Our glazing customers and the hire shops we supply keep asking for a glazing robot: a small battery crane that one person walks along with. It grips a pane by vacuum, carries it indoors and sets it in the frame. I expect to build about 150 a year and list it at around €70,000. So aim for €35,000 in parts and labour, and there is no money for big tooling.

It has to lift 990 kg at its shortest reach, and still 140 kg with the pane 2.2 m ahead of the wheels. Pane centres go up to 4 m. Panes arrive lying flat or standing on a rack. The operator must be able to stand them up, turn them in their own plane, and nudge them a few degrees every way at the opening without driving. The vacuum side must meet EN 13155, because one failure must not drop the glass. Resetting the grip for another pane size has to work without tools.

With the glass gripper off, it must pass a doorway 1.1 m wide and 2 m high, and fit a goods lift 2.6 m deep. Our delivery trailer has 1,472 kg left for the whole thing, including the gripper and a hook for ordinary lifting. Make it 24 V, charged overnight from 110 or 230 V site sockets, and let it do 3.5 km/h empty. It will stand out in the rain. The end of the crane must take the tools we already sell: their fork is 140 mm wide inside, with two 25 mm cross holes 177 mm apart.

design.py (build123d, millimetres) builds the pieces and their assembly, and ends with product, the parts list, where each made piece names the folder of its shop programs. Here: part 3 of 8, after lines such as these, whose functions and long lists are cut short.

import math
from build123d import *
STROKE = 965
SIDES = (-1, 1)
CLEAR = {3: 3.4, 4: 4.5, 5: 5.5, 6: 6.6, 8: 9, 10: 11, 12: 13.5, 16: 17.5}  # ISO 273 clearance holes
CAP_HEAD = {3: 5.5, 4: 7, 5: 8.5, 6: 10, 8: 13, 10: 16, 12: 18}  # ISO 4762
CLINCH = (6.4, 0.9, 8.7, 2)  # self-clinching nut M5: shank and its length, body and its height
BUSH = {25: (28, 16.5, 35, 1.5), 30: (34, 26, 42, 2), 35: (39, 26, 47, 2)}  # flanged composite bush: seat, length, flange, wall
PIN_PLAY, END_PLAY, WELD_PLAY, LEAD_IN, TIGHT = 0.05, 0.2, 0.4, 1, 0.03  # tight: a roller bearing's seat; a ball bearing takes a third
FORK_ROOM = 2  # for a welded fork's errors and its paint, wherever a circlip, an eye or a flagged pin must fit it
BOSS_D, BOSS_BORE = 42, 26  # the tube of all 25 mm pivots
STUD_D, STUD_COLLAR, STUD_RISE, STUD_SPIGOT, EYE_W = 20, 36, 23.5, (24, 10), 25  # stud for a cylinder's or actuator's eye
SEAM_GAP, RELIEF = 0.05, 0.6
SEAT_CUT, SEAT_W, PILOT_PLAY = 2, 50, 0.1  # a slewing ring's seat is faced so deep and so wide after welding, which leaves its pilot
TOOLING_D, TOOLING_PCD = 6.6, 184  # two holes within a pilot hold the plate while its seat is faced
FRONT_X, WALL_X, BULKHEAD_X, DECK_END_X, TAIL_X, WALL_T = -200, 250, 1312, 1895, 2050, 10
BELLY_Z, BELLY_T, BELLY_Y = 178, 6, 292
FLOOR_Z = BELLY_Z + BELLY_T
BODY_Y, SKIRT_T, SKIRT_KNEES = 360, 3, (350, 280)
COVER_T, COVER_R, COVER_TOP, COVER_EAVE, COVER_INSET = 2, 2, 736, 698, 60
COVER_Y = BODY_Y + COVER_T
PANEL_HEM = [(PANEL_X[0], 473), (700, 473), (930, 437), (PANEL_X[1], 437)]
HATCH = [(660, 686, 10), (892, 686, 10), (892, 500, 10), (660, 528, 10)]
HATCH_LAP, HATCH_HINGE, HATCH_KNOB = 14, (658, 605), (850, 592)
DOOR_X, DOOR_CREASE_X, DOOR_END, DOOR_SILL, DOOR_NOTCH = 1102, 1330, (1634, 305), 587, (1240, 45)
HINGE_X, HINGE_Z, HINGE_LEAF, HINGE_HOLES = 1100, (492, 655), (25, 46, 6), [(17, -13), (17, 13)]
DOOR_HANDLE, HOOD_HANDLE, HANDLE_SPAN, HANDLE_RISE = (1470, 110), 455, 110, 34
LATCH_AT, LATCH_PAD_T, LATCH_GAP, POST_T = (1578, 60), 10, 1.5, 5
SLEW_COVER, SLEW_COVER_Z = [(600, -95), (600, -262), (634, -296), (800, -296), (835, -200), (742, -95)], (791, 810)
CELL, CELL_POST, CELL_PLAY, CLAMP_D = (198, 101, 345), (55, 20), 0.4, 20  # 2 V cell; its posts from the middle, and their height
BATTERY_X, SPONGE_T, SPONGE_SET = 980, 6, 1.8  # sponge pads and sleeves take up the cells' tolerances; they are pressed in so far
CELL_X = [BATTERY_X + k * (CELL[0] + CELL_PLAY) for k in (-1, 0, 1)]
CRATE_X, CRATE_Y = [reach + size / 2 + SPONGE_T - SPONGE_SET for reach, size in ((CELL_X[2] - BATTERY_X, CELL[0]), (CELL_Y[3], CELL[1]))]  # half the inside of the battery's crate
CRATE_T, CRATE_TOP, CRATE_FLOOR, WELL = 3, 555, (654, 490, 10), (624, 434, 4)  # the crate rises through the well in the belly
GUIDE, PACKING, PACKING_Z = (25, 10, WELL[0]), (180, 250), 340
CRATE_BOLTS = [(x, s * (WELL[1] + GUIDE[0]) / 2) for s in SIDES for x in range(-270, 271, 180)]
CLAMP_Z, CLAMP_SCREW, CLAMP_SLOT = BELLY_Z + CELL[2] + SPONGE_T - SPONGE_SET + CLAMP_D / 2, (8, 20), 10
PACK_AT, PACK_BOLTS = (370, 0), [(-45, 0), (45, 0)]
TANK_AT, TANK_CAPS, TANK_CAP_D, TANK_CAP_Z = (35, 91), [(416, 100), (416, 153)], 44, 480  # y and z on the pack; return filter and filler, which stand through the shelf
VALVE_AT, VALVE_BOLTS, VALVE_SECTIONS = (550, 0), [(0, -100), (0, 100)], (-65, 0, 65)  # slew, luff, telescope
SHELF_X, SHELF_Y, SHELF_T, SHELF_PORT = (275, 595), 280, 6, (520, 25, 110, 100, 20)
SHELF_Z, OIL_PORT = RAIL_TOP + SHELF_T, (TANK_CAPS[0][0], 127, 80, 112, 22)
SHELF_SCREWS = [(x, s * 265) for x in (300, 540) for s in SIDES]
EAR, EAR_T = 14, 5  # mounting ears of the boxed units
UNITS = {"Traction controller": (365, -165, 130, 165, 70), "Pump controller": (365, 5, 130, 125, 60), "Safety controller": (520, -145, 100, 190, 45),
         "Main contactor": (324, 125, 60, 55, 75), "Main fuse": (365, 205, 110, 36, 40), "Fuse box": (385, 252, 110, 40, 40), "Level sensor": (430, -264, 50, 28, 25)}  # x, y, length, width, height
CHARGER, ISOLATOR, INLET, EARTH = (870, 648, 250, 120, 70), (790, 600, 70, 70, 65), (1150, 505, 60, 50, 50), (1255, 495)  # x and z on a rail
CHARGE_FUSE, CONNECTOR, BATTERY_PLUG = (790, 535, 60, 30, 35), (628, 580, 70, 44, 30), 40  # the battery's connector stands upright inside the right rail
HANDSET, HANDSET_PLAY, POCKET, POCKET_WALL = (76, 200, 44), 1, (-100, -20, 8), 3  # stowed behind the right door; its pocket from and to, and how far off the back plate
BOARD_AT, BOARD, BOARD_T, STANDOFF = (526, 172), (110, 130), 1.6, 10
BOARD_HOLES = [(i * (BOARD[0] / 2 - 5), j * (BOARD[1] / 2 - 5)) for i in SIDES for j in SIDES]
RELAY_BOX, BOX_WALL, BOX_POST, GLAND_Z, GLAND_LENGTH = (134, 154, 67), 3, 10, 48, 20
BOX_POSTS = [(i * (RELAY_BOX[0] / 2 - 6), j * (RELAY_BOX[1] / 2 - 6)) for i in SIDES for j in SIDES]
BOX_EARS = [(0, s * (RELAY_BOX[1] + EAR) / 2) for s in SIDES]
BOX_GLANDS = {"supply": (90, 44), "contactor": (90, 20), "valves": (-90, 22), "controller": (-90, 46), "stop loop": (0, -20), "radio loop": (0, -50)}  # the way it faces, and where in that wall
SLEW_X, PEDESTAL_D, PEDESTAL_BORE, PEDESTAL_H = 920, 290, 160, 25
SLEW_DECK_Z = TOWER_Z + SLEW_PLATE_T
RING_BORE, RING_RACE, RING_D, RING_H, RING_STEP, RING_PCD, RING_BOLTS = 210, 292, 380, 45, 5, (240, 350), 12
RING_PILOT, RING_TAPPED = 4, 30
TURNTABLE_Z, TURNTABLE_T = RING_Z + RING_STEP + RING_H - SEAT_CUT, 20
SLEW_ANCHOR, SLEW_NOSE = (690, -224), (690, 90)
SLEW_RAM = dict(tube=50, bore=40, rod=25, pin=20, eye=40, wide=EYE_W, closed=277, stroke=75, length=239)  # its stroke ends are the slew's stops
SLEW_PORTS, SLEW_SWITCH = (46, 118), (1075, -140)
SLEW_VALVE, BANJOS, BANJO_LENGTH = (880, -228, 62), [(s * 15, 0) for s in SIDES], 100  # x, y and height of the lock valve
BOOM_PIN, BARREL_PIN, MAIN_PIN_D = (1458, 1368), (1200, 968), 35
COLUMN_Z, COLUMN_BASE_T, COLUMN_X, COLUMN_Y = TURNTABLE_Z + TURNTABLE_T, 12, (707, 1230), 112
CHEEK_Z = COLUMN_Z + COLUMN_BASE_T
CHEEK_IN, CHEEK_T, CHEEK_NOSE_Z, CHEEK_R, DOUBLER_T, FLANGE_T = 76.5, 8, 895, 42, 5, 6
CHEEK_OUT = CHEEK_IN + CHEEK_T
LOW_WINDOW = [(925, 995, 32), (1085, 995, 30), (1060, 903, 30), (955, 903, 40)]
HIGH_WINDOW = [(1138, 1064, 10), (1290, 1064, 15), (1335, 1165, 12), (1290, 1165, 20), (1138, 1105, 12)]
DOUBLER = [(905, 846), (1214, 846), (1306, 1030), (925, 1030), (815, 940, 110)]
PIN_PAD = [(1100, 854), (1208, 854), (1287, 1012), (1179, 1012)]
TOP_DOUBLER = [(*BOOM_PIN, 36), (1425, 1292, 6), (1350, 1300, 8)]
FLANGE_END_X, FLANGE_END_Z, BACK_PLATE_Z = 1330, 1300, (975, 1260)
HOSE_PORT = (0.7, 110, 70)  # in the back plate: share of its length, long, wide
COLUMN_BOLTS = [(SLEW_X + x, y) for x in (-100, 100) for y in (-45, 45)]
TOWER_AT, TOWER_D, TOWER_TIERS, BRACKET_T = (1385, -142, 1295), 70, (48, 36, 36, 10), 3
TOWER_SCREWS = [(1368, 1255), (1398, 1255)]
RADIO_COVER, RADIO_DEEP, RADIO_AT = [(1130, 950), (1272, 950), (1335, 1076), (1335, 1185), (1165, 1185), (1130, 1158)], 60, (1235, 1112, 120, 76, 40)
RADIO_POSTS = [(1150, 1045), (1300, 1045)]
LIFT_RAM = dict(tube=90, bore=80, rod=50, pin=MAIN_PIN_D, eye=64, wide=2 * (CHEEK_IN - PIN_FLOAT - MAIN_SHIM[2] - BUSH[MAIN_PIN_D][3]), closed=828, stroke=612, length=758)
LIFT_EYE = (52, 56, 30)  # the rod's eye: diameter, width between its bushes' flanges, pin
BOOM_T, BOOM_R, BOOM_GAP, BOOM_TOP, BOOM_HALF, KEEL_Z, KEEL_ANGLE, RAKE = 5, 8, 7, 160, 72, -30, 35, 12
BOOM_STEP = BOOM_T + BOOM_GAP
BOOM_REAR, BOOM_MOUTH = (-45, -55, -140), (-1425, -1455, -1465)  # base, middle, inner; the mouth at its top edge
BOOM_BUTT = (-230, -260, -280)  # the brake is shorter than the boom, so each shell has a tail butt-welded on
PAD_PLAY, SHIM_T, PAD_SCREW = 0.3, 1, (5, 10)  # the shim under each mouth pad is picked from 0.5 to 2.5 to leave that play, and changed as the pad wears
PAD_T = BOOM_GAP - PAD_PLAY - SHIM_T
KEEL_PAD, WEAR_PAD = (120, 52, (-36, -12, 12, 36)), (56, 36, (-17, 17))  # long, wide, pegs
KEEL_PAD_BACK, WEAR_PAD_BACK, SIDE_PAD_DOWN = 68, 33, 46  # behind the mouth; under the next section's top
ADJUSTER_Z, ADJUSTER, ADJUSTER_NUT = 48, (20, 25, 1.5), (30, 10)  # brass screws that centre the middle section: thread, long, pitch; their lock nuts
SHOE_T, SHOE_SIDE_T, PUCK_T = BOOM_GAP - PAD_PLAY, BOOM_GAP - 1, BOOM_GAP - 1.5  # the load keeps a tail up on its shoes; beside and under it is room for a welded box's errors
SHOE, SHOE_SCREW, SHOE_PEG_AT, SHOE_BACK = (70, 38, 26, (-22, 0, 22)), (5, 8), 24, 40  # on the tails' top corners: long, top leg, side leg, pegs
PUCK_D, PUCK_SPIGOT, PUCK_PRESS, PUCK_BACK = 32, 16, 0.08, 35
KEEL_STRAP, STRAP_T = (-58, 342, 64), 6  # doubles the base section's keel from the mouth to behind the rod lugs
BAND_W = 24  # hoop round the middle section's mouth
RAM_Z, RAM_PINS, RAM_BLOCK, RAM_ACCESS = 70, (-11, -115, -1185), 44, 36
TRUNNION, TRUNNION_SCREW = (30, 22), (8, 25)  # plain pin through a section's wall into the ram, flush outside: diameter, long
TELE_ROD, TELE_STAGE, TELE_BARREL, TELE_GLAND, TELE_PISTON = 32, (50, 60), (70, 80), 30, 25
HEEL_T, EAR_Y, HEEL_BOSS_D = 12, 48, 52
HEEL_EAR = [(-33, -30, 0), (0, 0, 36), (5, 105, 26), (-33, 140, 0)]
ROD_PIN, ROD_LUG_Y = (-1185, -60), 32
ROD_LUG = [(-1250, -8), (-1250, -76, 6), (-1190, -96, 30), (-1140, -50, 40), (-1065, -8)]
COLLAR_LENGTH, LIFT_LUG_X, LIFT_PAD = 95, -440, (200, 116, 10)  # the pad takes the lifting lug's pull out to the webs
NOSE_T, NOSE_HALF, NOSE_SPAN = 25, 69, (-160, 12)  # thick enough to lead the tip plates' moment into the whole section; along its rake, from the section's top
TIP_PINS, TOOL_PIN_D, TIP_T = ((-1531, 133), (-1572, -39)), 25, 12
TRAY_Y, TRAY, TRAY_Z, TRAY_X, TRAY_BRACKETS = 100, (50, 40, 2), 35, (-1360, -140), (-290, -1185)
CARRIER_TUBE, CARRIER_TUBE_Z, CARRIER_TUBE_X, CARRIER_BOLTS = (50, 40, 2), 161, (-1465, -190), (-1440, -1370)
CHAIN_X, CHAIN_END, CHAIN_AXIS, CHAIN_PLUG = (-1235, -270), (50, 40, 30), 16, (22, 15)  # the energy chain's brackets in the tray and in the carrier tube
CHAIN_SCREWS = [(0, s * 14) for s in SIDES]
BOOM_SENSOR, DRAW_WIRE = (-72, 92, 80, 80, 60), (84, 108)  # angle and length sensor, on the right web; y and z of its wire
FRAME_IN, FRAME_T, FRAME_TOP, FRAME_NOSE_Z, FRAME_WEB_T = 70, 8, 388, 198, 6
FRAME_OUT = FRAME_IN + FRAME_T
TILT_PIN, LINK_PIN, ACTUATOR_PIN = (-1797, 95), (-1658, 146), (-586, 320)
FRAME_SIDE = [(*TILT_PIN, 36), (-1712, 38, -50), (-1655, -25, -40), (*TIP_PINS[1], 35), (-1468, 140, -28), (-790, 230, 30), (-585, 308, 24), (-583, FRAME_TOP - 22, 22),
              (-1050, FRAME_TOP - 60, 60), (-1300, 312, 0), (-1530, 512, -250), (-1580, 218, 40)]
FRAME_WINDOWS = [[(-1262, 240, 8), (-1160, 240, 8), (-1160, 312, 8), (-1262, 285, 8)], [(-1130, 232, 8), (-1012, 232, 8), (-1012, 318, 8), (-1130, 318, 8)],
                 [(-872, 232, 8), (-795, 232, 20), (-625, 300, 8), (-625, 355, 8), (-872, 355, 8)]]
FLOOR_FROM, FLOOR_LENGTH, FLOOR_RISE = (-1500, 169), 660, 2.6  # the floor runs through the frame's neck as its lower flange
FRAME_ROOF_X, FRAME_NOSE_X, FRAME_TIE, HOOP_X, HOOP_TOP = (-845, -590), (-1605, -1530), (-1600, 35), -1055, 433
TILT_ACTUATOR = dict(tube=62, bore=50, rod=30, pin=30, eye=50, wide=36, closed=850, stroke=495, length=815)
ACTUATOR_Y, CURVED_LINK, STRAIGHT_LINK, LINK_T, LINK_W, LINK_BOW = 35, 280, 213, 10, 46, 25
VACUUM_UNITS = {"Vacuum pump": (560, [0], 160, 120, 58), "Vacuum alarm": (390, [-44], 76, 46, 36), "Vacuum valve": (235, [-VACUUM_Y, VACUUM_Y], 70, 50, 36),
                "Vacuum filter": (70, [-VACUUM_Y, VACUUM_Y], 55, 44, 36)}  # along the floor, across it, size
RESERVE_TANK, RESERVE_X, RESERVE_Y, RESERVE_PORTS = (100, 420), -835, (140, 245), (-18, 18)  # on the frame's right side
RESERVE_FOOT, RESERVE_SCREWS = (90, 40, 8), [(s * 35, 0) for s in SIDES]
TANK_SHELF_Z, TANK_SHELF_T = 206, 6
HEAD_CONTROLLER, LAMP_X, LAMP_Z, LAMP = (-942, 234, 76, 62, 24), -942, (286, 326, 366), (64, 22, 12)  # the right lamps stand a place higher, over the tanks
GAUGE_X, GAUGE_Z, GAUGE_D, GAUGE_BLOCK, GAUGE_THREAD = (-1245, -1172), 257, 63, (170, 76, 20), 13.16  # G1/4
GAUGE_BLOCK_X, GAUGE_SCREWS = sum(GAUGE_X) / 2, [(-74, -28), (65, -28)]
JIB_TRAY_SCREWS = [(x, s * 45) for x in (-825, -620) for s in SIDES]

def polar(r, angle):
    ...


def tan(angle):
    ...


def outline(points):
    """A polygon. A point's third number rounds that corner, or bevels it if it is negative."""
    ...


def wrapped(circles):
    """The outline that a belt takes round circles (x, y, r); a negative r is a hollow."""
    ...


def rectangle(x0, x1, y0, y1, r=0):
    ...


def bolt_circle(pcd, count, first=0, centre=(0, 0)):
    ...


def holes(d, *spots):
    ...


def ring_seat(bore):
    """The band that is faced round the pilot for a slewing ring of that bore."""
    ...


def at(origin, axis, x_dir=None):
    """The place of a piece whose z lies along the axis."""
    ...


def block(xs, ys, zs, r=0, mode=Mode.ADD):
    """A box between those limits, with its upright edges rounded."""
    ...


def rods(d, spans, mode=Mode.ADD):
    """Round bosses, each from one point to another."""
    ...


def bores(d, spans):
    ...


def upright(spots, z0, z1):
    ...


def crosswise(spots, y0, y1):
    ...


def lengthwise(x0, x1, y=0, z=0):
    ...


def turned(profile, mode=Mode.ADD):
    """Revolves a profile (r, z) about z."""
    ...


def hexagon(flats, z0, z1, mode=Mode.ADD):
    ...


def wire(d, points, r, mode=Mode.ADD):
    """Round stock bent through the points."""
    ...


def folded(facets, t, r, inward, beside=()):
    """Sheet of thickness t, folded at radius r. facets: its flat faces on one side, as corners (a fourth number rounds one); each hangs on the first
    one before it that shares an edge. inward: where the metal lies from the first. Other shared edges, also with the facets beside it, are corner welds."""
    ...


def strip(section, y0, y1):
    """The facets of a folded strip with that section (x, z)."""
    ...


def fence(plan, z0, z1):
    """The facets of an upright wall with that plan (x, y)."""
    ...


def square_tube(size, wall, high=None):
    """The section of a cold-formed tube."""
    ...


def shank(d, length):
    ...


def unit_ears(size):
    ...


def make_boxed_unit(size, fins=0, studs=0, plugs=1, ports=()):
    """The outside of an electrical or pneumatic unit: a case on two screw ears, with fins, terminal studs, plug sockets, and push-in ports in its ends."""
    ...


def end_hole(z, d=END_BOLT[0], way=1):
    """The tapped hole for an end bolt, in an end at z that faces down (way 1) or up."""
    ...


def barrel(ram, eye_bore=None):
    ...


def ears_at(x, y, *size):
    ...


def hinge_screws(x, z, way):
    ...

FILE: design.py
def make_hatch():
    """Covers the battery isolator."""
    with BuildPart() as hatch:
        with BuildSketch(Plane.XZ):
            add(outline(HATCH))
            holes(CLINCH[0], *hinge_screws(*HATCH_HINGE, 1))
            holes(22.3, HATCH_KNOB)
        extrude(amount=-COVER_T)
    return hatch.part


def make_latch_body():
    """A quarter-turn latch; the knob's lug runs in its recess."""
    with BuildPart() as body:
        turned([(5.05, 4), (14, 4, -1), (14, 0), (11, 0), (11, -14), (5.05, -14)])
        extrude(Pos(0, 0, 1) * outline([(-1.5, -1.5), (10, -1.5), (10, 10, 9), (-1.5, 10)]), 3, dir=(0, 0, 1), mode=Mode.SUBTRACT)
    return body.part


def make_latch_knob():
    with BuildPart() as knob:
        turned([(0, 9), (12, 9, 2), (12, 4.1), (5, 4.1), (5, -14.1), (0, -14.1)])
        block((-22, 22), (-3.5, 3.5), (9, 24), 3)
        block((0, 9), (-1.5, 1.5), (1.2, 4.1))
        block((-4, 4), (-4, 4), (-17, -14.1), 2.5)
        bores(6, upright([(0, 0)], -17, -4))
    return knob.part


def make_latch_cam():
    """Reaches behind the side panel."""
    face = -2 * COVER_T
    with BuildPart() as cam:
        with BuildSketch(Plane.XZ):
            add(outline([(10, -17.1), (10, -14.1), (-16, -14.1), (-26, face), (-44, face), (-44, face - 3), (-27.2, face - 3), (-17.2, -17.1)]))
        extrude(amount=9, both=True)
        block((-4.1, 4.1), (-4.1, 4.1), (-18, -14), 2.5, Mode.SUBTRACT)
    return cam.part


def make_hinge_shim():
    with BuildPart() as shim:
        with BuildSketch(Plane.XZ):
            add(rectangle(HATCH_HINGE[0] - HINGE_LEAF[0], HATCH_HINGE[0] - 3, HATCH_HINGE[1] - HINGE_LEAF[1] / 2, HATCH_HINGE[1] + HINGE_LEAF[1] / 2, 2))
            holes(CLEAR[5], *hinge_screws(*HATCH_HINGE, -1))
        extrude(amount=-COVER_T)
    return shim.part


def make_slew_cover():
    """A wedge over the slew cylinder's anchor and hoses."""
    (low, high), front, back = SLEW_COVER_Z, SLEW_COVER[0][0], SLEW_COVER[4][0]
    roof = [(x, y, low + (high - low) * (x - front) / (back - front)) for x, y in SLEW_COVER]
    walls = [[(*a[:2], COVER_TOP), (*b[:2], COVER_TOP), b, a] for a, b in zip(roof, roof[1:4])]
    with BuildPart() as cover:
        add(folded([roof, *walls], COVER_T, COVER_R, (0, 0, -1)))
    return cover.part

def make_door(side):
    (x1, y1), inset, rise = DOOR_END, COVER_Y - COVER_INSET, COVER_TOP - COVER_EAVE
    taper = math.degrees(math.atan2(COVER_Y - y1, x1 - DOOR_CREASE_X))
    crease_x = DOOR_CREASE_X - COVER_INSET * tan(taper / 2)
    point = lambda x, y, z: (x, side * y, z)
    a, b, c, d = [point(*p, COVER_TOP) for p in ((DOOR_X, inset), (crease_x, inset), (x1 - rise, inset - (x1 - rise - crease_x) * tan(taper)), (x1 - rise, 2))]
    plan = [(DOOR_X, COVER_Y), (DOOR_CREASE_X, COVER_Y), DOOR_END, (x1, 30)]
    e, f, g, h = [point(*p, COVER_EAVE) for p in plan]
    _, i, j, k = [point(*p, DOOR_SILL) for p in plan]
    notch = [point(DOOR_NOTCH[0], 2, COVER_TOP), (*point(*DOOR_NOTCH, COVER_TOP), 20), point(DOOR_X, DOOR_NOTCH[1], COVER_TOP)]
    hem = [point(BULKHEAD_X - 4, COVER_Y, DOOR_SILL), (*point(BULKHEAD_X - 4, COVER_Y, PANEL_HEM[-1][1]), 12), point(DOOR_X, COVER_Y, PANEL_HEM[-1][1])]
    with BuildPart() as door:
        add(folded([[a, b, c, d, *notch], [a, b, f, e], [b, c, g, f], [c, d, h, g], [e, f, i, *hem], [f, g, j, i], [g, h, k, j]], COVER_T, COVER_R, (0, 0, -1)))
        bores(CLINCH[0], crosswise([spot for z in HINGE_Z for spot in hinge_screws(HINGE_X, z, 1)], side * COVER_Y, side * BODY_Y))
        bores(CLEAR[6], upright([(DOOR_HANDLE[0] + s * HANDLE_SPAN / 2, side * DOOR_HANDLE[1]) for s in SIDES], SLEW_DECK_Z, COVER_TOP))
        bores(CLEAR[16], upright([(LATCH_AT[0], side * LATCH_AT[1])], SLEW_DECK_Z, COVER_TOP))
    return door.part


def make_latch_pad():
    with BuildPart() as pad:
        with BuildSketch():
            RectangleRounded(30, 44, 5)
            holes(16, (0, 0))
        extrude(amount=-LATCH_PAD_T)
    return pad.part


# ======================================================================== battery, hydraulics and electrics
def make_cell():
    (length, width, high), (post, rise) = CELL, CELL_POST
    with BuildPart() as cell:
        block((-length / 2, length / 2), (-width / 2, width / 2), (0, high), 6)
        rods(24, upright([(s * post, 0) for s in SIDES], high, high + rise))  # insulated terminal screws
    return cell.part


def make_packing():
    with BuildPart() as packing:
        with BuildSketch():
            Rectangle(*PACKING)
        extrude(amount=SPONGE_T)
    return packing.part


def make_battery_floor():
    """Closes the well from below."""
    with BuildPart() as plate:
        with BuildSketch():
            RectangleRounded(*CRATE_FLOOR)
            holes(CLEAR[10], *CRATE_BOLTS)
            holes(8, *[(s * (CRATE_X - 5), 0) for s in SIDES])  # drains
        extrude(amount=-BELLY_T)
    return plate.part


def make_battery_wall():
    """A side and an end of the crate. The side springs to the clamps' length, and its slots let them down onto the cells."""
    x, y = CRATE_X + CRATE_T, CRATE_Y + CRATE_T
    with BuildPart() as wall:
        add(folded(fence([(-CRATE_X, -y), (x, -y), (x, y)], BELLY_Z, CRATE_TOP), CRATE_T, 4, (0, 1, 0)))
        with BuildSketch(Plane.XZ.offset(CRATE_Y)), Locations(*[(at_x - BATTERY_X, CLAMP_Z) for at_x in CELL_X]):
            SlotCenterToCenter(CLAMP_SLOT, CLEAR[CLAMP_SCREW[0]], rotation=90)
        extrude(amount=CRATE_T, mode=Mode.SUBTRACT)
    return wall.part


def make_battery_plug():
    length, width, high = CONNECTOR[2:]
    with BuildPart() as plug:
        block((-length / 2, length / 2), (-width / 2, width / 2), (high, high + BATTERY_PLUG), 8)
    return plug.part


def make_isolator():
    high = ISOLATOR[4]
    with BuildPart() as isolator:
        add(make_boxed_unit(ISOLATOR[2:], studs=2, plugs=0))
        rods(16, upright([(0, -14)], high - 10, high + 8))
        block((-24, 24), (-18, -10), (high + 8, high + 24), 3)  # key
    return isolator.part


def make_pump_block():
    """The power pack's manifold with gear pump and relief valve."""
    with BuildPart() as manifold:
        block((-70, 70), (-35, 35), (0, 170), 4)
        rods(22, upright([(15, 0), (48, 0)], 170, 192))
        bores(10, upright(PACK_BOLTS, 0, 22))
    return manifold.part


def make_pump_motor():
    with BuildPart() as motor:
        turned([(0, 0), (66, 0), (66, 14), (62, 14), (62, 170), (65, 170), (65, 192, 8), (0, 192)])
        rods(12, [((x, 0, 150), (x, 74, 150)) for x in (-20, 20)])
    return motor.part


def make_oil_tank():
    with BuildPart() as tank:
        block((-95, 95), (-90, 125), (0, 200), 25)
        fillet(tank.edges().group_by(Axis.Z)[-1], 15)
        for x, y in TANK_CAPS:  # return filter; filler with breather and dipstick
            rods(TANK_CAP_D, crosswise([(PACK_AT[0] - x, y - TANK_AT[0])], 100, TANK_CAP_Z - FLOOR_Z - TANK_AT[1]))
    return tank.part


def make_valve_bank():
    with BuildPart() as bank:
        block((-40, 40), (-120, 120), (0, 90), 4)
        for y in VALVE_SECTIONS:
            block((-26, 26), (y - 24, y + 24), (90, 140), 4)
            rods(40, upright([(0, y)], 140, 200))
            block((15, 48), (y - 14, y + 14), (160, 190), 3)  # the coil's plug, EN 175301-803 form A
            rods(20, lengthwise(40, 58, y, 25) + lengthwise(40, 58, y, 62))
        bores(10, upright(VALVE_BOLTS, 0, 22))
    return bank.part


def make_shelf():
    with BuildPart() as plate:
        with BuildSketch():
            add(rectangle(*SHELF_X, -SHELF_Y, SHELF_Y, 10))
            holes(CLEAR[6], *SHELF_SCREWS)
            holes(5, *[spot for unit in UNITS.values() for spot in ears_at(*unit)], *[(BOARD_AT[0] + x, BOARD_AT[1] + y) for x, y in BOX_EARS])
            for x, y, *size in (SHELF_PORT, OIL_PORT):
                with Locations((x, y)):
                    RectangleRounded(*size, mode=Mode.SUBTRACT)
        extrude(amount=SHELF_T)
    return plate.part


def make_relay_board():
    with BuildPart() as board:
        with BuildSketch():
            Rectangle(*BOARD)
            holes(3.2, *BOARD_HOLES)
        extrude(amount=BOARD_T)
    return board.part


def gland_place(name):
    """On the outside of the relay box, z outward."""
    angle, along = BOX_GLANDS[name]
    return Rot(0, 0, angle) * at((RELAY_BOX[bool(angle)] / 2, along, GLAND_Z), (1, 0, 0))


def make_relay_box():
    length, width, high = RELAY_BOX
    with BuildPart() as box:
        block((-length / 2, length / 2), (-width / 2, width / 2), (0, high), 6)
        block((BOX_WALL - length / 2, length / 2 - BOX_WALL), (BOX_WALL - width / 2, width / 2 - BOX_WALL), (BOX_WALL, high), 3, Mode.SUBTRACT)
        block((-EAR / 2, EAR / 2), (-width / 2 - EAR, width / 2 + EAR), (0, BOX_WALL), 4)
        rods(EAR - 2, upright(BOX_EARS, 0, EAR_T))
        rods(BOX_POST, upright(BOX_POSTS, 0, high))
        rods(7, upright(BOARD_HOLES, 0, STANDOFF))
        glands = [gland_place(name) for name in BOX_GLANDS]
        rods(19, through(glands, -GLAND_LENGTH))
        bores(7.5, through([gland * Pos(0, 0, GLAND_LENGTH) for gland in glands], GLAND_LENGTH + BOX_WALL))
        bores(CLEAR[5], upright(BOX_EARS, 0, EAR_T))
        bores(4, upright(BOX_POSTS, high - 14, high))
        bores(3, upright(BOARD_HOLES, BOX_WALL, STANDOFF))
    return box.part


def make_relay_lid():
    with BuildPart() as lid:
        with BuildSketch():
            RectangleRounded(*RELAY_BOX[:2], 6)
            holes(CLEAR[4], *BOX_POSTS)
        extrude(amount=BOX_WALL)
    return lid.part


def make_handset_pocket():
    """About its two screws; y is up."""
    (wide, _, deep), (low, high, off), wall = HANDSET, POCKET, POCKET_WALL
    half, front = wide / 2 + HANDSET_PLAY, EAR_T + off + deep + 2 * HANDSET_PLAY
    with BuildPart() as pocket:
        block((-half - 8, half + 8), (low - wall, 10), (0, EAR_T), 6)
        block((-half - wall, half + wall), (low - wall, high), (EAR_T, front + wall), wall)
        block((-half, half), (low, high), (EAR_T + off, front), mode=Mode.SUBTRACT)
        bores(CLEAR[5], upright(unit_ears(INLET[2:]), 0, EAR_T))
    return pocket.part


def make_handset():
    """Stands on y = 0, and faces +z."""
    wide, high, deep = HANDSET
    with BuildPart() as handset:
        block((-wide / 2, wide / 2), (0, high), (0, deep), 12)
        block((-26, 26), (high - 48, high - 12), (deep - 1, deep), 3, Mode.SUBTRACT)  # load and vacuum display
        rods(12, upright([(s * 18, high - 72) for s in SIDES], deep, deep + 16))  # joysticks
        rods(11, upright([(x, high - 104) for x in (-21, 0, 21)], deep, deep + 3))  # crane or head; grip; release
    return handset.part


def make_proximity_switch(low, high):
    """Its lock nut stands on z = 0."""
    with BuildPart() as switch:
        rods(12, upright([(0, 0)], low, high))
        hexagon(17, 0, 4)
    return switch.part


# ======================================================================== slew and column
def ball_race(r, z):
    """The path of a slewing ring's balls, as a rib on the inner ring."""
    return [(r, z - 6), (r + 6, z), (r, z + 6)]


def make_slew_inner_ring():
    r = RING_RACE / 2 - 0.1
    with BuildPart() as ring:
        turned([(RING_BORE / 2, 0), (r, 0), *ball_race(r, (RING_H + RING_STEP) / 2), (r, RING_H), (RING_BORE / 2, RING_H)])
        bores(12, upright(bolt_circle(RING_PCD[0], RING_BOLTS), 0, RING_TAPPED))
    return ring.part


def make_slew_outer_ring():
    r, top = RING_RACE / 2, RING_STEP + RING_H
    with BuildPart() as ring:
        turned([(r, RING_STEP), *ball_race(r, top / 2), (r, top), (RING_D / 2, top, -1), (RING_D / 2, RING_STEP, -1)])
        bores(12, upright(bolt_circle(RING_PCD[1], RING_BOLTS, 15), top - 28, top))
    return ring.part


def make_slew_barrel():
    with BuildPart() as cylinder:
        barrel(SLEW_RAM)
        rods(21, [((x, 0, 22), (x, 0, 35)) for x in SLEW_PORTS])  # G1/4 ports
    return cylinder.part


def make_slew_valve():
    """Stands on two sleeves; the oil comes up through its banjo bolts."""
    top = SLEW_VALVE[2]
    with BuildPart() as valve:
        block((-36, 36), (-15, 15), (top - 24, top), 3)
        rods(22, upright(BANJOS, 0, top))
        bores(16.2, upright(BANJOS, 0, top))
    return valve.part


def make_banjo_bolt():
    with BuildPart() as bolt:
        shank(16, BANJO_LENGTH)
        hexagon(22, 0, 7)
        bores(8, upright([(0, 0)], -BANJO_LENGTH, -8))
    return bolt.part


def ring_bolts(under_column):
    return [p for p in bolt_circle(RING_PCD[1], RING_BOLTS, 15, (SLEW_X, 0)) if (abs(p[1]) < CHEEK_IN) == under_column]


def make_turntable():
    with BuildPart() as plate:
        with BuildSketch():
            add(wrapped([(SLEW_X, 0, RING_D / 2), (*SLEW_NOSE, 28)]))
            add(wrapped([(SLEW_X, 0, 30), (*SLEW_SWITCH, 20)]))  # vane for the centre switch
            holes(120, (SLEW_X, 0))
            holes(CLEAR[12], *ring_bolts(True), *ring_bolts(False))
            holes(16, *COLUMN_BOLTS)
            holes(STUD_D, SLEW_NOSE)
            holes(TOOLING_D, *bolt_circle(TOOLING_PCD, 2, 0, (SLEW_X, 0)))
        extrude(amount=TURNTABLE_T)
        with BuildSketch(), Locations((SLEW_X, 0)):
            ring_seat(RING_RACE)
        extrude(amount=SEAT_CUT, mode=Mode.SUBTRACT)
    return plate.part


def make_column_base():
    with BuildPart() as plate:
        with BuildSketch():
            add(rectangle(*COLUMN_X, -COLUMN_Y, COLUMN_Y, 4))
            holes(CLEAR[12], *ring_bolts(True))
            holes(CLEAR[16], *COLUMN_BOLTS)
        extrude(amount=COLUMN_BASE_T)
    return plate.part


def cheek_edge(start, side):
    """The slope of the cheek's front (side 1) or rear edge, from its foot to the circle round the boom pin."""
    run, rise = BOOM_PIN[0] - start[0], BOOM_PIN[1] - start[1]
    return math.tan(math.atan2(rise, run) + side * math.asin(CHEEK_R / math.hypot(run, rise)))


def rear_edge(z):
    return COLUMN_X[1] + (z - CHEEK_Z) / cheek_edge((COLUMN_X[1], CHEEK_Z), -1), z


def make_column_cheek():
    with BuildPart() as cheek:
        with BuildSketch(Plane.XZ):
            add(wrapped([(COLUMN_X[0], CHEEK_Z, 0), (COLUMN_X[1], CHEEK_Z, 0), (*BOOM_PIN, CHEEK_R), (COLUMN_X[0], CHEEK_NOSE_Z, 0)]))
            add([outline(LOW_WINDOW), outline(HIGH_WINDOW)], mode=Mode.SUBTRACT)
            holes(MAIN_PIN_D, BOOM_PIN, BARREL_PIN)
            holes(6, *TOWER_SCREWS, *RADIO_POSTS)
        extrude(amount=CHEEK_T / 2, both=True)
    return cheek.part


def make_doubler():
    with BuildPart() as plate:
        with BuildSketch(Plane.XZ):
            add(outline(DOUBLER))
            add(outline(LOW_WINDOW), mode=Mode.SUBTRACT)
            holes(MAIN_PIN_D + 0.2, BARREL_PIN)
        extrude(amount=DOUBLER_T / 2, both=True)
    return plate.part


def make_pin_pad():
    with BuildPart() as plate:
        with BuildSketch(Plane.XZ):
            add(outline([(*p, 5) for p in PIN_PAD]))
            holes(MAIN_PIN_D + 0.2, BARREL_PIN)
        extrude(amount=DOUBLER_T / 2, both=True)
    return plate.part


def make_top_doubler():
    with BuildPart() as plate:
        with BuildSketch(Plane.XZ):
            add(wrapped(TOP_DOUBLER))
            holes(MAIN_PIN_D, BOOM_PIN)
        extrude(amount=DOUBLER_T, both=True)
    return plate.part


def make_front_flange():
    nose, half = (COLUMN_X[0], CHEEK_NOSE_Z), (COLUMN_Y - CHEEK_OUT) / 2
    with BuildPart() as flange:
        end = (FLANGE_END_X, CHEEK_NOSE_Z + (FLANGE_END_X - nose[0]) * cheek_edge(nose, 1))
        add(folded(strip([end, nose, (nose[0], CHEEK_Z)], -half, half), FLANGE_T, 14, (0, 0, -1)))
    return flange.part


def rear_edge_place(z):
    """A plate that lies inside the cheeks' rear edge: x runs up the edge from that height."""
    (x0, z0), (x1, z1) = rear_edge(z), rear_edge(z + 1)
    return at((x0, 0, z0), (z0 - z1, 0, x1 - x0), (x1 - x0, 0, z1 - z0))


def make_rear_flange():
    with BuildPart() as flange:
        with BuildSketch():
            Rectangle(math.dist(rear_edge(CHEEK_Z), rear_edge(FLANGE_END_Z)), COLUMN_Y - CHEEK_OUT, align=(Align.MIN, Align.CENTER))
        extrude(amount=FLANGE_T)
    return flange.part


def make_back_plate():
    length = math.dist(*map(rear_edge, BACK_PLATE_Z))
    with BuildPart() as plate:
        with BuildSketch():
            Rectangle(length, 2 * CHEEK_IN, align=(Align.MIN, Align.CENTER))
            with Locations((HOSE_PORT[0] * length, 0)):
                RectangleRounded(*HOSE_PORT[1:], 30, mode=Mode.SUBTRACT)
        extrude(amount=FLANGE_T)
    return plate.part


def make_tower_bracket():
    x, y, z = TOWER_AT
    with BuildPart() as bracket:
        half, wall = 28, -CHEEK_OUT
        leg = [(x - half, wall, z - 60, 5), (x + half - 3, wall, z - 60, 5), (x + half - 3, wall, z - 14), (x - half, wall, z - 14)]
        shelf = [leg[3], leg[2], (x + half - 3, y - half, z - 14, 8), (x - half, y - half, z - 14, 8)]
        add(folded([leg, shelf], BRACKET_T, 4, (0, -1, 0)))
        bores(CLEAR[6], crosswise(TOWER_SCREWS, wall, wall - BRACKET_T))
        bores(CLEAR[5], upright([(x, y + s * 18) for s in SIDES], z - 14 - BRACKET_T, z))
        bores(16, upright([(x, y)], z - 14 - BRACKET_T, z))  # passes the tower's cable gland
    return bracket.part


def make_tower_base():
    with BuildPart() as base:
        turned([(0, -14), (26, -14), (TOWER_D / 2, 0), (TOWER_D / 2, TOWER_TIERS[0], -1), (0, TOWER_TIERS[0])])
        rods(15, upright([(0, 0)], -30, -14))  # cable gland
        bores(5, upright([(0, s * 18) for s in SIDES], -14, -2))
    return base.part


def make_tower_tier(high):
    with BuildPart() as tier:
        turned([(0, 0), (TOWER_D / 2, 0, -1), (TOWER_D / 2, high, -1), (0, high)])
    return tier.part


def make_radio_cover():
    face, foot = CHEEK_OUT + RADIO_DEEP + COVER_T, CHEEK_OUT + 2 * DOUBLER_T + 1
    rim = RADIO_COVER[1:] + RADIO_COVER[:1]
    walls = [[(a[0], face, a[1]), (b[0], face, b[1]), (b[0], foot, b[1]), (a[0], foot, a[1])] for a, b in zip(rim, rim[1:])]
    with BuildPart() as cover:
        add(folded([[(x, face, z) for x, z in RADIO_COVER], *walls], COVER_T, COVER_R, (0, -1, 0)))
        with BuildSketch(Plane.XZ.offset(-face)), Locations((RADIO_AT[0] - 35, RADIO_AT[1] + 10)):
            RectangleRounded(70, 42, 6)
        extrude(amount=COVER_T, mode=Mode.SUBTRACT)
        bores(CLEAR[6], crosswise(RADIO_POSTS, face, face - COVER_T))
        bores(CLEAR[5], crosswise(ears_at(*RADIO_AT), face, face - COVER_T))
    return cover.part


def make_radio():
    length, width, high = RADIO_AT[2:]
    with BuildPart() as radio:
        block((-length / 2, length / 2), (-width / 2, width / 2), (0, high), 8)
        block((-length / 2 - EAR, length / 2 + EAR), (-EAR / 2, EAR / 2), (0, 8), 4)
        bores(5, upright(unit_ears(RADIO_AT[2:]), 0, 8))
    return radio.part


def make_lift_barrel():
    r = LIFT_RAM["tube"] / 2
    with BuildPart() as cylinder:
        block((150, 250), (-30, 30), (r - 14, r + 8), 4)  # valve pad
        barrel(LIFT_RAM, BUSH[MAIN_PIN_D][0])
        wire(12, [(245, 0, r + 22), (470, 0, r + 22), (500, 0, r + 4), (740, 0, r + 4)], 30)  # feed pipe to the rod side
        block((236, 250), (-12, 12), (r, r + 30))
        bores(8, upright([(x, 0) for x in (165, 215)], r - 4, r + 8))
    return cylinder.part


def make_gland_band():
    with BuildPart() as band:
        turned([(LIFT_RAM["rod"] / 2 + 0.05, 0), (LIFT_RAM["tube"] / 2, 0), (LIFT_RAM["tube"] / 2, 22, -3), (LIFT_RAM["rod"] / 2 + 0.05, 22)])
    return band.part


def make_holding_valve():
    """A counterbalance valve with its cartridge, its pressure transducer, and a knob that lowers the load without power."""
    with BuildPart() as valve:
        block((-36, 36), (-20, 20), (0, 34), 3)
        rods(20, upright([(0, 0)], 34, 66))
        rods(18, crosswise([(0, 17)], -44, 0))
        rods(24, crosswise([(0, 17)], -52, -44))
        bores(CLEAR[8], upright([(s * 25, 0) for s in SIDES], 0, 34))
    return valve.part


# ======================================================================== boom: stage 0 is the base section, 2 the inner one
def section_of(stage, over=0):
    """Half width, top, crease and keel of a section's outside, or of a layer so thick over it."""
    inset = stage * BOOM_STEP - over
    half, keel = BOOM_HALF - inset, KEEL_Z + inset / math.cos(math.radians(KEEL_ANGLE))
    return half, BOOM_TOP - inset, keel + half * tan(KEEL_ANGLE), keel


def mouth_at(stage, z):
    return BOOM_MOUTH[stage] - (section_of(stage)[1] - z) * tan(RAKE)


def mouth_pad_places(stage):
    """On the inside of a section's mouth, z toward the next section: two on the keel, two on the sides, one on top."""
    half, top, crease, _ = section_of(stage)
    next_half, next_top, next_crease, next_keel = section_of(stage + 1)
    places = []
    for side in SIDES:
        normal, z = Vector(0, -side * math.sin(math.radians(KEEL_ANGLE)), math.cos(math.radians(KEEL_ANGLE))), (next_crease + next_keel) / 2
        places.append(at(Vector(mouth_at(stage, z) + KEEL_PAD_BACK, side * (next_half / 2 - 1), z - tan(KEEL_ANGLE)) - normal * BOOM_GAP, normal, (1, 0, 0)))
    z = next_top - SIDE_PAD_DOWN
    places += [at((mouth_at(stage, z) + WEAR_PAD_BACK, side * (half - BOOM_T), z), (0, -side, 0), (tan(RAKE), 0, 1)) for side in SIDES]
    return places + [at((BOOM_MOUTH[stage] + WEAR_PAD_BACK, 0, top - BOOM_T), (0, 0, -1), (0, 1, 0))]


def pad_screw_places(stage):
    """For each mouth pad, its pegs on the outside of the section."""
    return [[place * Pos(x, 0, -BOOM_T) * Rot(180, 0, 0) for x in (KEEL_PAD if k < 2 else WEAR_PAD)[2]] for k, place in enumerate(mouth_pad_places(stage))]


def puck_places(stage):
    """On the keel of a section's tail, z outward."""
    half, _, crease, keel = section_of(stage)
    across_keel, down = polar(1, 90 - KEEL_ANGLE)
    return [at((BOOM_REAR[stage] - PUCK_BACK, side * half / 2, (crease + keel) / 2), (0, side * across_keel, -down)) for side in SIDES]


def shoe_places(stage):
    """On the top corners of a section's tail: x outward, y up."""
    half, top, _, _ = section_of(stage)
    return [at((BOOM_REAR[stage] - SHOE_BACK - side * SHOE[0] / 2, side * half, top), (side, 0, 0), (0, side, 0)) for side in SIDES]


def shoe_pegs(height):
    return [at((-SHOE_PEG_AT, height, SHOE[0] / 2 + z), (0, 1, 0)) for z in SHOE[3]]


def through(places, depth):
    return [(place.position, (place * Pos(0, 0, -depth)).position) for place in places]


def adjuster_at():
    return mouth_at(0, ADJUSTER_Z) + WEAR_PAD_BACK, ADJUSTER_Z


def half_box(section, side, front, rear):
    """The web, top and keel of one side of a section; front and rear give the x of its ends at a height."""
    half, top, crease, keel = section
    y, seam = side * half, BOOM_T * math.sin(math.radians(KEEL_ANGLE)) + SEAM_GAP
    facet = lambda *edges: [(rear(edge[1]), *edge) for edge in edges] + [(front(edge[1]), *edge) for edge in edges[::-1]]
    return [facet((y, top), (y, crease)), facet((y, top), (side * SEAM_GAP, top)), facet((y, crease), (side * seam, keel + seam * tan(KEEL_ANGLE)))]


def make_shell(stage, side, tail=False):
    """Half of a boom section, or of its tail; the halves are welded right through along the top and the keel, and the seams are ground flush."""
    y, butt = side * section_of(stage)[0], lambda z: BOOM_BUTT[stage]
    facets = half_box(section_of(stage), side, *((butt, lambda z: BOOM_REAR[stage]) if tail else (lambda z: mouth_at(stage, z), butt)))
    own = lambda places: [place for place in places if place.position.Y * side > 0]
    with BuildPart() as shell:
        add(folded(facets, BOOM_T, BOOM_R, (0, -side, 0)))
        if stage < 2 and not tail:
            bores(PAD_SCREW[0], through(own(sum(pad_screw_places(stage), [])), BOOM_T))
        if stage == 0 and not tail:
            bores(ADJUSTER[0], crosswise([adjuster_at()], y, y - side * BOOM_T))
        if stage > 0 and tail:
            bores(PUCK_SPIGOT, through(own(puck_places(stage)), BOOM_T))
            bores(SHOE_SCREW[0], through([shoe * peg for shoe in own(shoe_places(stage)) for peg in shoe_pegs(0)], BOOM_T))
        if tail == (stage < 2):  # the ram's trunnion pins; in the base section, the way to them
            bores(TRUNNION[0] + 0.2 if stage else RAM_ACCESS, crosswise([(RAM_PINS[stage or 1], RAM_Z)], y, y - side * BOOM_T))
    return shell.part


def make_band(side):
    """Half of the hoop that keeps the middle section's mouth from spreading."""
    with BuildPart() as band:
        add(folded(half_box(section_of(1, BOOM_T), side, lambda z: mouth_at(1, z), lambda z: mouth_at(1, z) + BAND_W), BOOM_T, BOOM_R + BOOM_T, (0, -side, 0)))
    return band.part


def make_wear_pad(size, t=PAD_T):
    """A slide pad, or the shim under it."""
    length, width, pegs = size
    with BuildPart() as pad:
        with BuildSketch():
            RectangleRounded(length, width, 4)
            holes(CLEAR[PAD_SCREW[0]], *[(x, 0) for x in pegs])
        extrude(amount=t)
    return pad.part


def make_shoe():
    """Bears in the outer section's corner, so that its load goes straight into the web."""
    length, top, side, _ = SHOE
    with BuildPart() as shoe:
        with BuildSketch():
            add(outline([(-top, 0), (0, 0, BOOM_R + BOOM_T), (0, -side), (SHOE_SIDE_T, -side), (SHOE_SIDE_T, SHOE_T, BOOM_R), (-top, SHOE_T)]))
        extrude(amount=length)
        bores(CLEAR[SHOE_SCREW[0]], through(shoe_pegs(SHOE_T), SHOE_T))
    return shoe.part


def make_puck():
    """Its spigot is pressed into the keel."""
    with BuildPart() as puck:
        spigot = (PUCK_SPIGOT + PUCK_PRESS) / 2
        turned([(0, -BOOM_T), (spigot, -BOOM_T, -LEAD_IN / 2), (spigot, 0), (PUCK_D / 2, 0), (PUCK_D / 2, PUCK_T, -1.5), (0, PUCK_T)])
    return puck.part


def make_keel_strap():
    front, back, width = KEEL_STRAP
    with BuildPart() as strap:
        with BuildSketch():
            add(rectangle(front, back, -width / 2, width / 2, 8))
            holes(8, *[(x, 0) for x in KEEL_PAD[2]])  # way to the pegs
        extrude(amount=-STRAP_T)
    return strap.part


def strap_under(y):
    """The height of the keel straps' underside."""
    return KEEL_Z + y * tan(KEEL_ANGLE) - STRAP_T / math.cos(math.radians(KEEL_ANGLE))


def make_collar():
    """Stiffens the base section's mouth."""
    half, top, crease, _ = section_of(0)
    y, z, low = half + BOOM_T, top + BOOM_T, crease + 10
    edge = lambda side, z: [(mouth_at(0, z), side * y, z), (BOOM_MOUTH[0] + COLLAR_LENGTH, side * y, z)]
    with BuildPart() as collar:
        add(folded([edge(-1, z) + edge(1, z)[::-1], *[edge(s, z) + edge(s, low)[::-1] for s in SIDES]], BOOM_T, BOOM_R + BOOM_T, (0, 0, -1)))
        bores(14, through(sum(pad_screw_places(0)[2:], []), -BOOM_T))
        bores(ADJUSTER[0], crosswise([adjuster_at()], -y, y))
    return collar.part


def make_heel_plate():
    half, top, _, keel = section_of(0)
    with BuildPart() as plate:
        with BuildSketch(Plane.YZ):
            add(rectangle(-half, half, keel - 2, top, 12))
            add(rectangle(-EAR_Y, EAR_Y, RAM_Z - 26, RAM_Z + 38, 3), mode=Mode.SUBTRACT)  # the ram's eye passes here
        extrude(amount=HEEL_T)
    return plate.part


def make_heel_ear():
    with BuildPart() as ear:
        with BuildSketch(Plane.XZ):
            add(wrapped(HEEL_EAR))
            holes(HEEL_BOSS_D + WELD_PLAY, (0, 0))
            holes(25, (RAM_PINS[0], RAM_Z))
        extrude(amount=HEEL_T / 2, both=True)
    return ear.part


def make_rod_lug():
    top = strap_under(ROD_LUG_Y)
    with BuildPart() as lug:
        with BuildSketch(Plane.XZ):
            add(outline([(ROD_LUG[0][0], top), *ROD_LUG[1:-1], (ROD_LUG[-1][0], top)]))
            holes(LIFT_EYE[2], ROD_PIN)
            holes(6, (ROD_PIN[0] - flag_screw((0, 0))[1], ROD_PIN[1]))
        extrude(amount=HEEL_T / 2, both=True)
    return lug.part


def make_lug_tie():
    y = ROD_LUG_Y + HEEL_T
    with BuildPart() as tie:
        with BuildSketch(Plane.YZ):
            add(outline([(-y, ROD_LUG[1][1], 5), (y, ROD_LUG[1][1], 5), (y, strap_under(y)), (0, strap_under(0)), (-y, strap_under(y))]))
        extrude(amount=-FLANGE_T)
    return tie.part


def make_lifting_pad():
    with BuildPart() as pad:
        with BuildSketch():
            RectangleRounded(*LIFT_PAD[:2], 20)
        extrude(amount=LIFT_PAD[2])
    return pad.part


def make_lifting_lug():
    with BuildPart() as lug:
        with BuildSketch(Plane.XZ):
            add(wrapped([(-70, 5, 0), (-70, 0, 0), (70, 0, 0), (70, 5, 0), (8, 17, 17), (-30, 32, -22)]))
            holes(16, (8, 17))
        extrude(amount=WALL_T / 2, both=True)
    return lug.part


def nose_place():
    """The inner section's raked end: y runs up it from the top edge, z out of it."""
    return at((BOOM_MOUTH[2], 0, section_of(2)[1]), (-1, 0, tan(RAKE)), (0, -1, 0)) * Pos(0, 0, polar(BOOM_T, KEEL_ANGLE)[0] * math.sin(math.radians(RAKE)))


def wire_eye_at():
    """On the nose plate, where the sensor's draw wire is hooked."""
    return -DRAW_WIRE[0], round((DRAW_WIRE[1] - section_of(2)[1]) / math.cos(math.radians(RAKE)) + 3)

def make_nose_plate():
    low, high = NOSE_SPAN
    with BuildPart() as plate:
        with BuildSketch():
            add(outline([(NOSE_HALF, low, 10), (NOSE_HALF, high, 5), (-TRAY_Y, high), (-TRAY_Y, -42, 5), (-NOSE_HALF, -55, 10), (-NOSE_HALF, low, 10)]))
            holes(6, wire_eye_at())
        extrude(amount=NOSE_T)
    return plate.part


def on_nose(up, out=NOSE_T):
    point = (nose_place() * Pos(0, up, out)).position
    return point.X, point.Z


def make_tip_plate():
    with BuildPart() as plate:
        with BuildSketch(Plane.XZ):
            add(wrapped([(*on_nose(NOSE_SPAN[0] + 10), 0), (*on_nose(NOSE_SPAN[1] - 4), 0), (*TIP_PINS[0], 30), (*TIP_PINS[1], 30)]))
            holes(TOOL_PIN_D, *TIP_PINS)
        extrude(amount=TIP_T / 2, both=True)
    return plate.part


def make_carrier_arm():
    """Takes the upper cable tube along with the inner section."""
    with BuildPart() as arm:
        with BuildSketch(Plane.XZ):
            end = CARRIER_BOLTS[1] + 25
            add(outline([on_nose(-35, 0), (CARRIER_BOLTS[0], 113), (end, CARRIER_TUBE_Z - 14, 6), (end, CARRIER_TUBE_Z + 18, 6), (CARRIER_BOLTS[0] - 15, CARRIER_TUBE_Z + 18), on_nose(NOSE_SPAN[1], 0)]))
            holes(8, *[(x, CARRIER_TUBE_Z) for x in CARRIER_BOLTS])
        extrude(amount=FRAME_T)
    return arm.part


def make_carrier_tube():
    with BuildPart() as tube:
        extrude(Plane.YZ.offset(CARRIER_TUBE_X[0]) * square_tube(CARRIER_TUBE[0], CARRIER_TUBE[2], CARRIER_TUBE[1]), CARRIER_TUBE_X[1] - CARRIER_TUBE_X[0], dir=(1, 0, 0))
        bores(CLEAR[8], crosswise([(x, 0) for x in CARRIER_BOLTS], -CARRIER_TUBE[0], 0))
        bores(CAP_HEAD[8] + 2, crosswise([(x, 0) for x in CARRIER_BOLTS], 0, CARRIER_TUBE[0]))  # way for the screws
        bores(CLEAR[5], upright([(CHAIN_X[1], y) for _, y in CHAIN_SCREWS], 0, CARRIER_TUBE[1]))
    return tube.part


def make_chain_tray():
    wide, high, t = TRAY
    with BuildPart() as tray:
        section = [(0, high), (0, 0), (wide, 0), (wide, high)]
        add(folded([[(TRAY_X[0], *a), (TRAY_X[1], *a), (TRAY_X[1], *b), (TRAY_X[0], *b)] for a, b in zip(section, section[1:])], t, COVER_R, (0, 1, 0)))
        bores(CLEAR[6], upright([(x, wide / 2) for x in TRAY_BRACKETS], 0, t))
        bores(CLEAR[5], upright([(CHAIN_X[0], wide / 2 + y) for _, y in CHAIN_SCREWS], 0, t))
    return tray.part


def make_tray_bracket():
    reach = TRAY_Y - BOOM_HALF + TRAY[0]
    with BuildPart() as bracket:
        with BuildSketch():
            add(outline([(-25, 0), (25, 0), (16, reach, 6), (-16, reach, 6)]))
            holes(6, (0, reach - TRAY[0] / 2))
        extrude(amount=-FLANGE_T)
    return bracket.part


def tele_rooms():
    """Along the two-stage ram, drawn in: where the stage's gland, the barrel's gland and the pistons begin."""
    stage_gland, barrel_gland = RAM_PINS[1] + RAM_BLOCK / 2, RAM_PINS[1] - RAM_BLOCK / 2 - 2
    return stage_gland, barrel_gland, stage_gland - TELE_GLAND - STROKE, barrel_gland - TELE_GLAND - STROKE


def trunnion_threads(stage):
    """In the ram, under the two trunnion pins of a section."""
    floor = section_of(stage)[0] - TRUNNION[1]
    return [span for s in SIDES for span in crosswise([(RAM_PINS[stage], 0)], s * floor, s * (floor - 2 * TRUNNION_SCREW[0]))]


def trunnion_block(stage, high):
    half = section_of(stage)[0]
    block((RAM_PINS[stage] - RAM_BLOCK / 2, RAM_PINS[stage] + RAM_BLOCK / 2), (BOOM_T + 0.5 - half, half - BOOM_T - 0.5), (-high / 2, high / 2))
    bores(TRUNNION[0], [span for s in SIDES for span in crosswise([(RAM_PINS[stage], 0)], s * half, s * (half - TRUNNION[1]))])
    bores(TRUNNION_SCREW[0], trunnion_threads(stage))


def make_tele_rod():
    """Hollow: it feeds both stages from the holding valve on its eye.."""
    _, _, piston, _ = tele_rooms()
    with BuildPart() as rod:
        rods(TELE_ROD, lengthwise(piston, RAM_PINS[0]))
        rods(TELE_STAGE[0] - 0.1, lengthwise(piston - TELE_PISTON, piston))
        block((RAM_PINS[0] - 20, RAM_PINS[0] + 20), (0.5 - EAR_Y, EAR_Y - 0.5), (-20, 32))
        bores(25, crosswise([(RAM_PINS[0], 0)], -EAR_Y, EAR_Y))
        bores(8, upright([(RAM_PINS[0], s * 25) for s in SIDES], 18, 32))
    return rod.part


def make_tele_stage():
    gland, _, rod_piston, piston = tele_rooms()
    with BuildPart() as stage:
        rods(TELE_STAGE[1], lengthwise(piston, gland))
        rods(TELE_BARREL[0] - 0.1, lengthwise(piston - TELE_PISTON, piston))
        trunnion_block(1, TELE_STAGE[1] + 4)
        bores(TELE_STAGE[0], lengthwise(rod_piston - TELE_PISTON, gland - TELE_GLAND))
        bores(TELE_ROD + 0.1, lengthwise(gland - TELE_GLAND, gland))
    return stage.part


def make_tele_barrel():
    _, gland, _, piston = tele_rooms()
    with BuildPart() as cylinder:
        rods(TELE_BARREL[1], lengthwise(RAM_PINS[2] + RAM_BLOCK / 2 - 4, gland))
        trunnion_block(2, 48)
        bores(TELE_BARREL[0], lengthwise(piston - TELE_PISTON, gland - TELE_GLAND))
        bores(TELE_STAGE[1] + 0.1, lengthwise(gland - TELE_GLAND, gland))
    return cylinder.part


# ======================================================================== head frame and tilt linkage
def vacuum_units():
    """Name, x, y and size of each unit on the head frame's floor."""
    return [(name, x, y, size) for name, (x, ys, *size) in VACUUM_UNITS.items() for y in ys]


def flag_screw(pin):
    return pin[0], pin[1] + 32


def make_frame_side():
    with BuildPart() as plate:
        with BuildSketch(Plane.XZ):
            add(wrapped(FRAME_SIDE))
            add([outline(window) for window in FRAME_WINDOWS], mode=Mode.SUBTRACT)
            holes(BOSS_D + WELD_PLAY, TILT_PIN, LINK_PIN)
            holes(TOOL_PIN_D, *TIP_PINS)
            holes(TILT_ACTUATOR["pin"], ACTUATOR_PIN)
            holes(CLEAR[12], FRAME_TIE)
            holes(6, flag_screw(ACTUATOR_PIN), *[(GAUGE_BLOCK_X + x, GAUGE_Z + z) for x, z in GAUGE_SCREWS])
            holes(5, *ears_at(*HEAD_CONTROLLER), *[spot for z in LAMP_Z for spot in ears_at(LAMP_X, z, *LAMP)])
        extrude(amount=FRAME_T / 2, both=True)
    return plate.part


def make_frame_floor():
    with BuildPart() as plate:
        with BuildSketch():
            add(rectangle(0, FLOOR_LENGTH, -FRAME_IN, FRAME_IN))
            holes(5, *[spot for _, x, y, size in vacuum_units() for spot in ears_at(x, y, *size)])
        extrude(amount=FRAME_WEB_T)
    return plate.part


def make_tank_shelf():
    length, width, _ = RESERVE_FOOT
    with BuildPart() as plate:
        with BuildSketch():
            end = RESERVE_Y[-1] + width / 2
            add(outline([(-length / 2, FRAME_OUT), (length / 2, FRAME_OUT), (length / 2, end, 6), (-length / 2, end, 6)]))
            holes(CLEAR[6], *[(x, y) for x, _ in RESERVE_SCREWS for y in RESERVE_Y])
        extrude(amount=-TANK_SHELF_T)
    return plate.part


def reserve_port(k):
    """In the tank's front end: the lower port has the check valve and leads to the pump, the upper one to the circuit's valve."""
    d, length = RESERVE_TANK
    return -length / 2, 0, RESERVE_FOOT[2] + d / 2 + RESERVE_PORTS[k]


def make_reserve_tank():
    (d, length), (long, wide, rise) = RESERVE_TANK, RESERVE_FOOT
    with BuildPart() as tank:
        rods(d, lengthwise(-length / 2, length / 2, z=rise + d / 2))
        fillet(tank.edges().filter_by(GeomType.CIRCLE), 18)
        block((-long / 2, long / 2), (-wide / 2, wide / 2), (0, rise + 10), 4)
        for x, y, z in map(reserve_port, (0, 1)):
            rods(14, lengthwise(x - 2, x, y, z))
            bores(10, lengthwise(x - 2, x + 4, y, z))
        bores(6, upright(RESERVE_SCREWS, 0, rise))
    return tank.part


def make_frame_roof():
    with BuildPart() as plate:
        with BuildSketch():
            add(rectangle(*FRAME_ROOF_X, -FRAME_IN, FRAME_IN))
            holes(6, *JIB_TRAY_SCREWS)
        extrude(amount=-FRAME_WEB_T)
    return plate.part


def make_frame_nose():
    with BuildPart() as plate:
        with BuildSketch():
            add(rectangle(*FRAME_NOSE_X, -FRAME_IN, FRAME_IN))
        extrude(amount=-FRAME_T)
    return plate.part


def make_hoop():
    """Ties the frame's sides over the actuators, and bears the stowed jib."""
    with BuildPart() as hoop:
        with BuildSketch(Plane.YZ):
            y, foot = FRAME_OUT + 8, FRAME_TOP - 30
            half = [(FRAME_IN - 2, HOOP_TOP - 28, 8), (FRAME_IN - 2, FRAME_TOP), (FRAME_OUT, FRAME_TOP), (FRAME_OUT, foot), (y, foot), (y, HOOP_TOP, 25)]
            add(outline(half + [(-p[0], *p[1:]) for p in half[::-1]]))
        extrude(amount=FRAME_T)
    return hoop.part


def make_flag_pin(d, grip, capped=False):
    """A plain pin that is welded into its flag, which keeps it from turning; a capped one takes an end bolt too."""
    r, end = (d - PIN_PLAY) / 2, -grip - FORK_ROOM
    with BuildPart() as pin:
        turned([(0, FLANGE_T), (r, FLANGE_T, -LEAD_IN), (r, end, -2 * LEAD_IN), *(end_hole(end) if capped else [(0, end)])])
    return pin.part


def make_flag(d):
    with BuildPart() as flag:
        with BuildSketch():
            add(wrapped([(0, 0, d / 2 + 7), (*flag_screw((0, 0)), 10)]))
            holes(d + 0.2, (0, 0))
            holes(CLEAR[6], flag_screw((0, 0)))
        extrude(amount=FLANGE_T)
    return flag.part


def make_actuator(ram, drop):
    """Tube, gearbox and motor of a screw actuator; the motor lies drop from the tube."""
    r = ram["tube"] / 2 + 2.5
    with BuildPart() as actuator:
        with BuildSketch(Plane.YZ.offset(24)):
            add(wrapped([(0, 0, r), (0, -drop, r - 0.5)]))
        extrude(amount=75)
        rods(ram["tube"], lengthwise(99, 240, z=-drop))
        rods(ram["tube"] - 22, lengthwise(240, 255, z=-drop))  # brake and Hall sensor cap
        barrel(ram)
    return actuator.part


def make_curved_link():
    with BuildPart() as link:
        with BuildSketch(Plane.XZ):
            SlotArc(Edge.make_three_point_arc((0, 0), (CURVED_LINK / 2, -LINK_BOW), (CURVED_LINK, 0)), LINK_W)
            holes(25, (0, 0), (CURVED_LINK, 0))
        extrude(amount=LINK_T / 2, both=True)
    return link.part
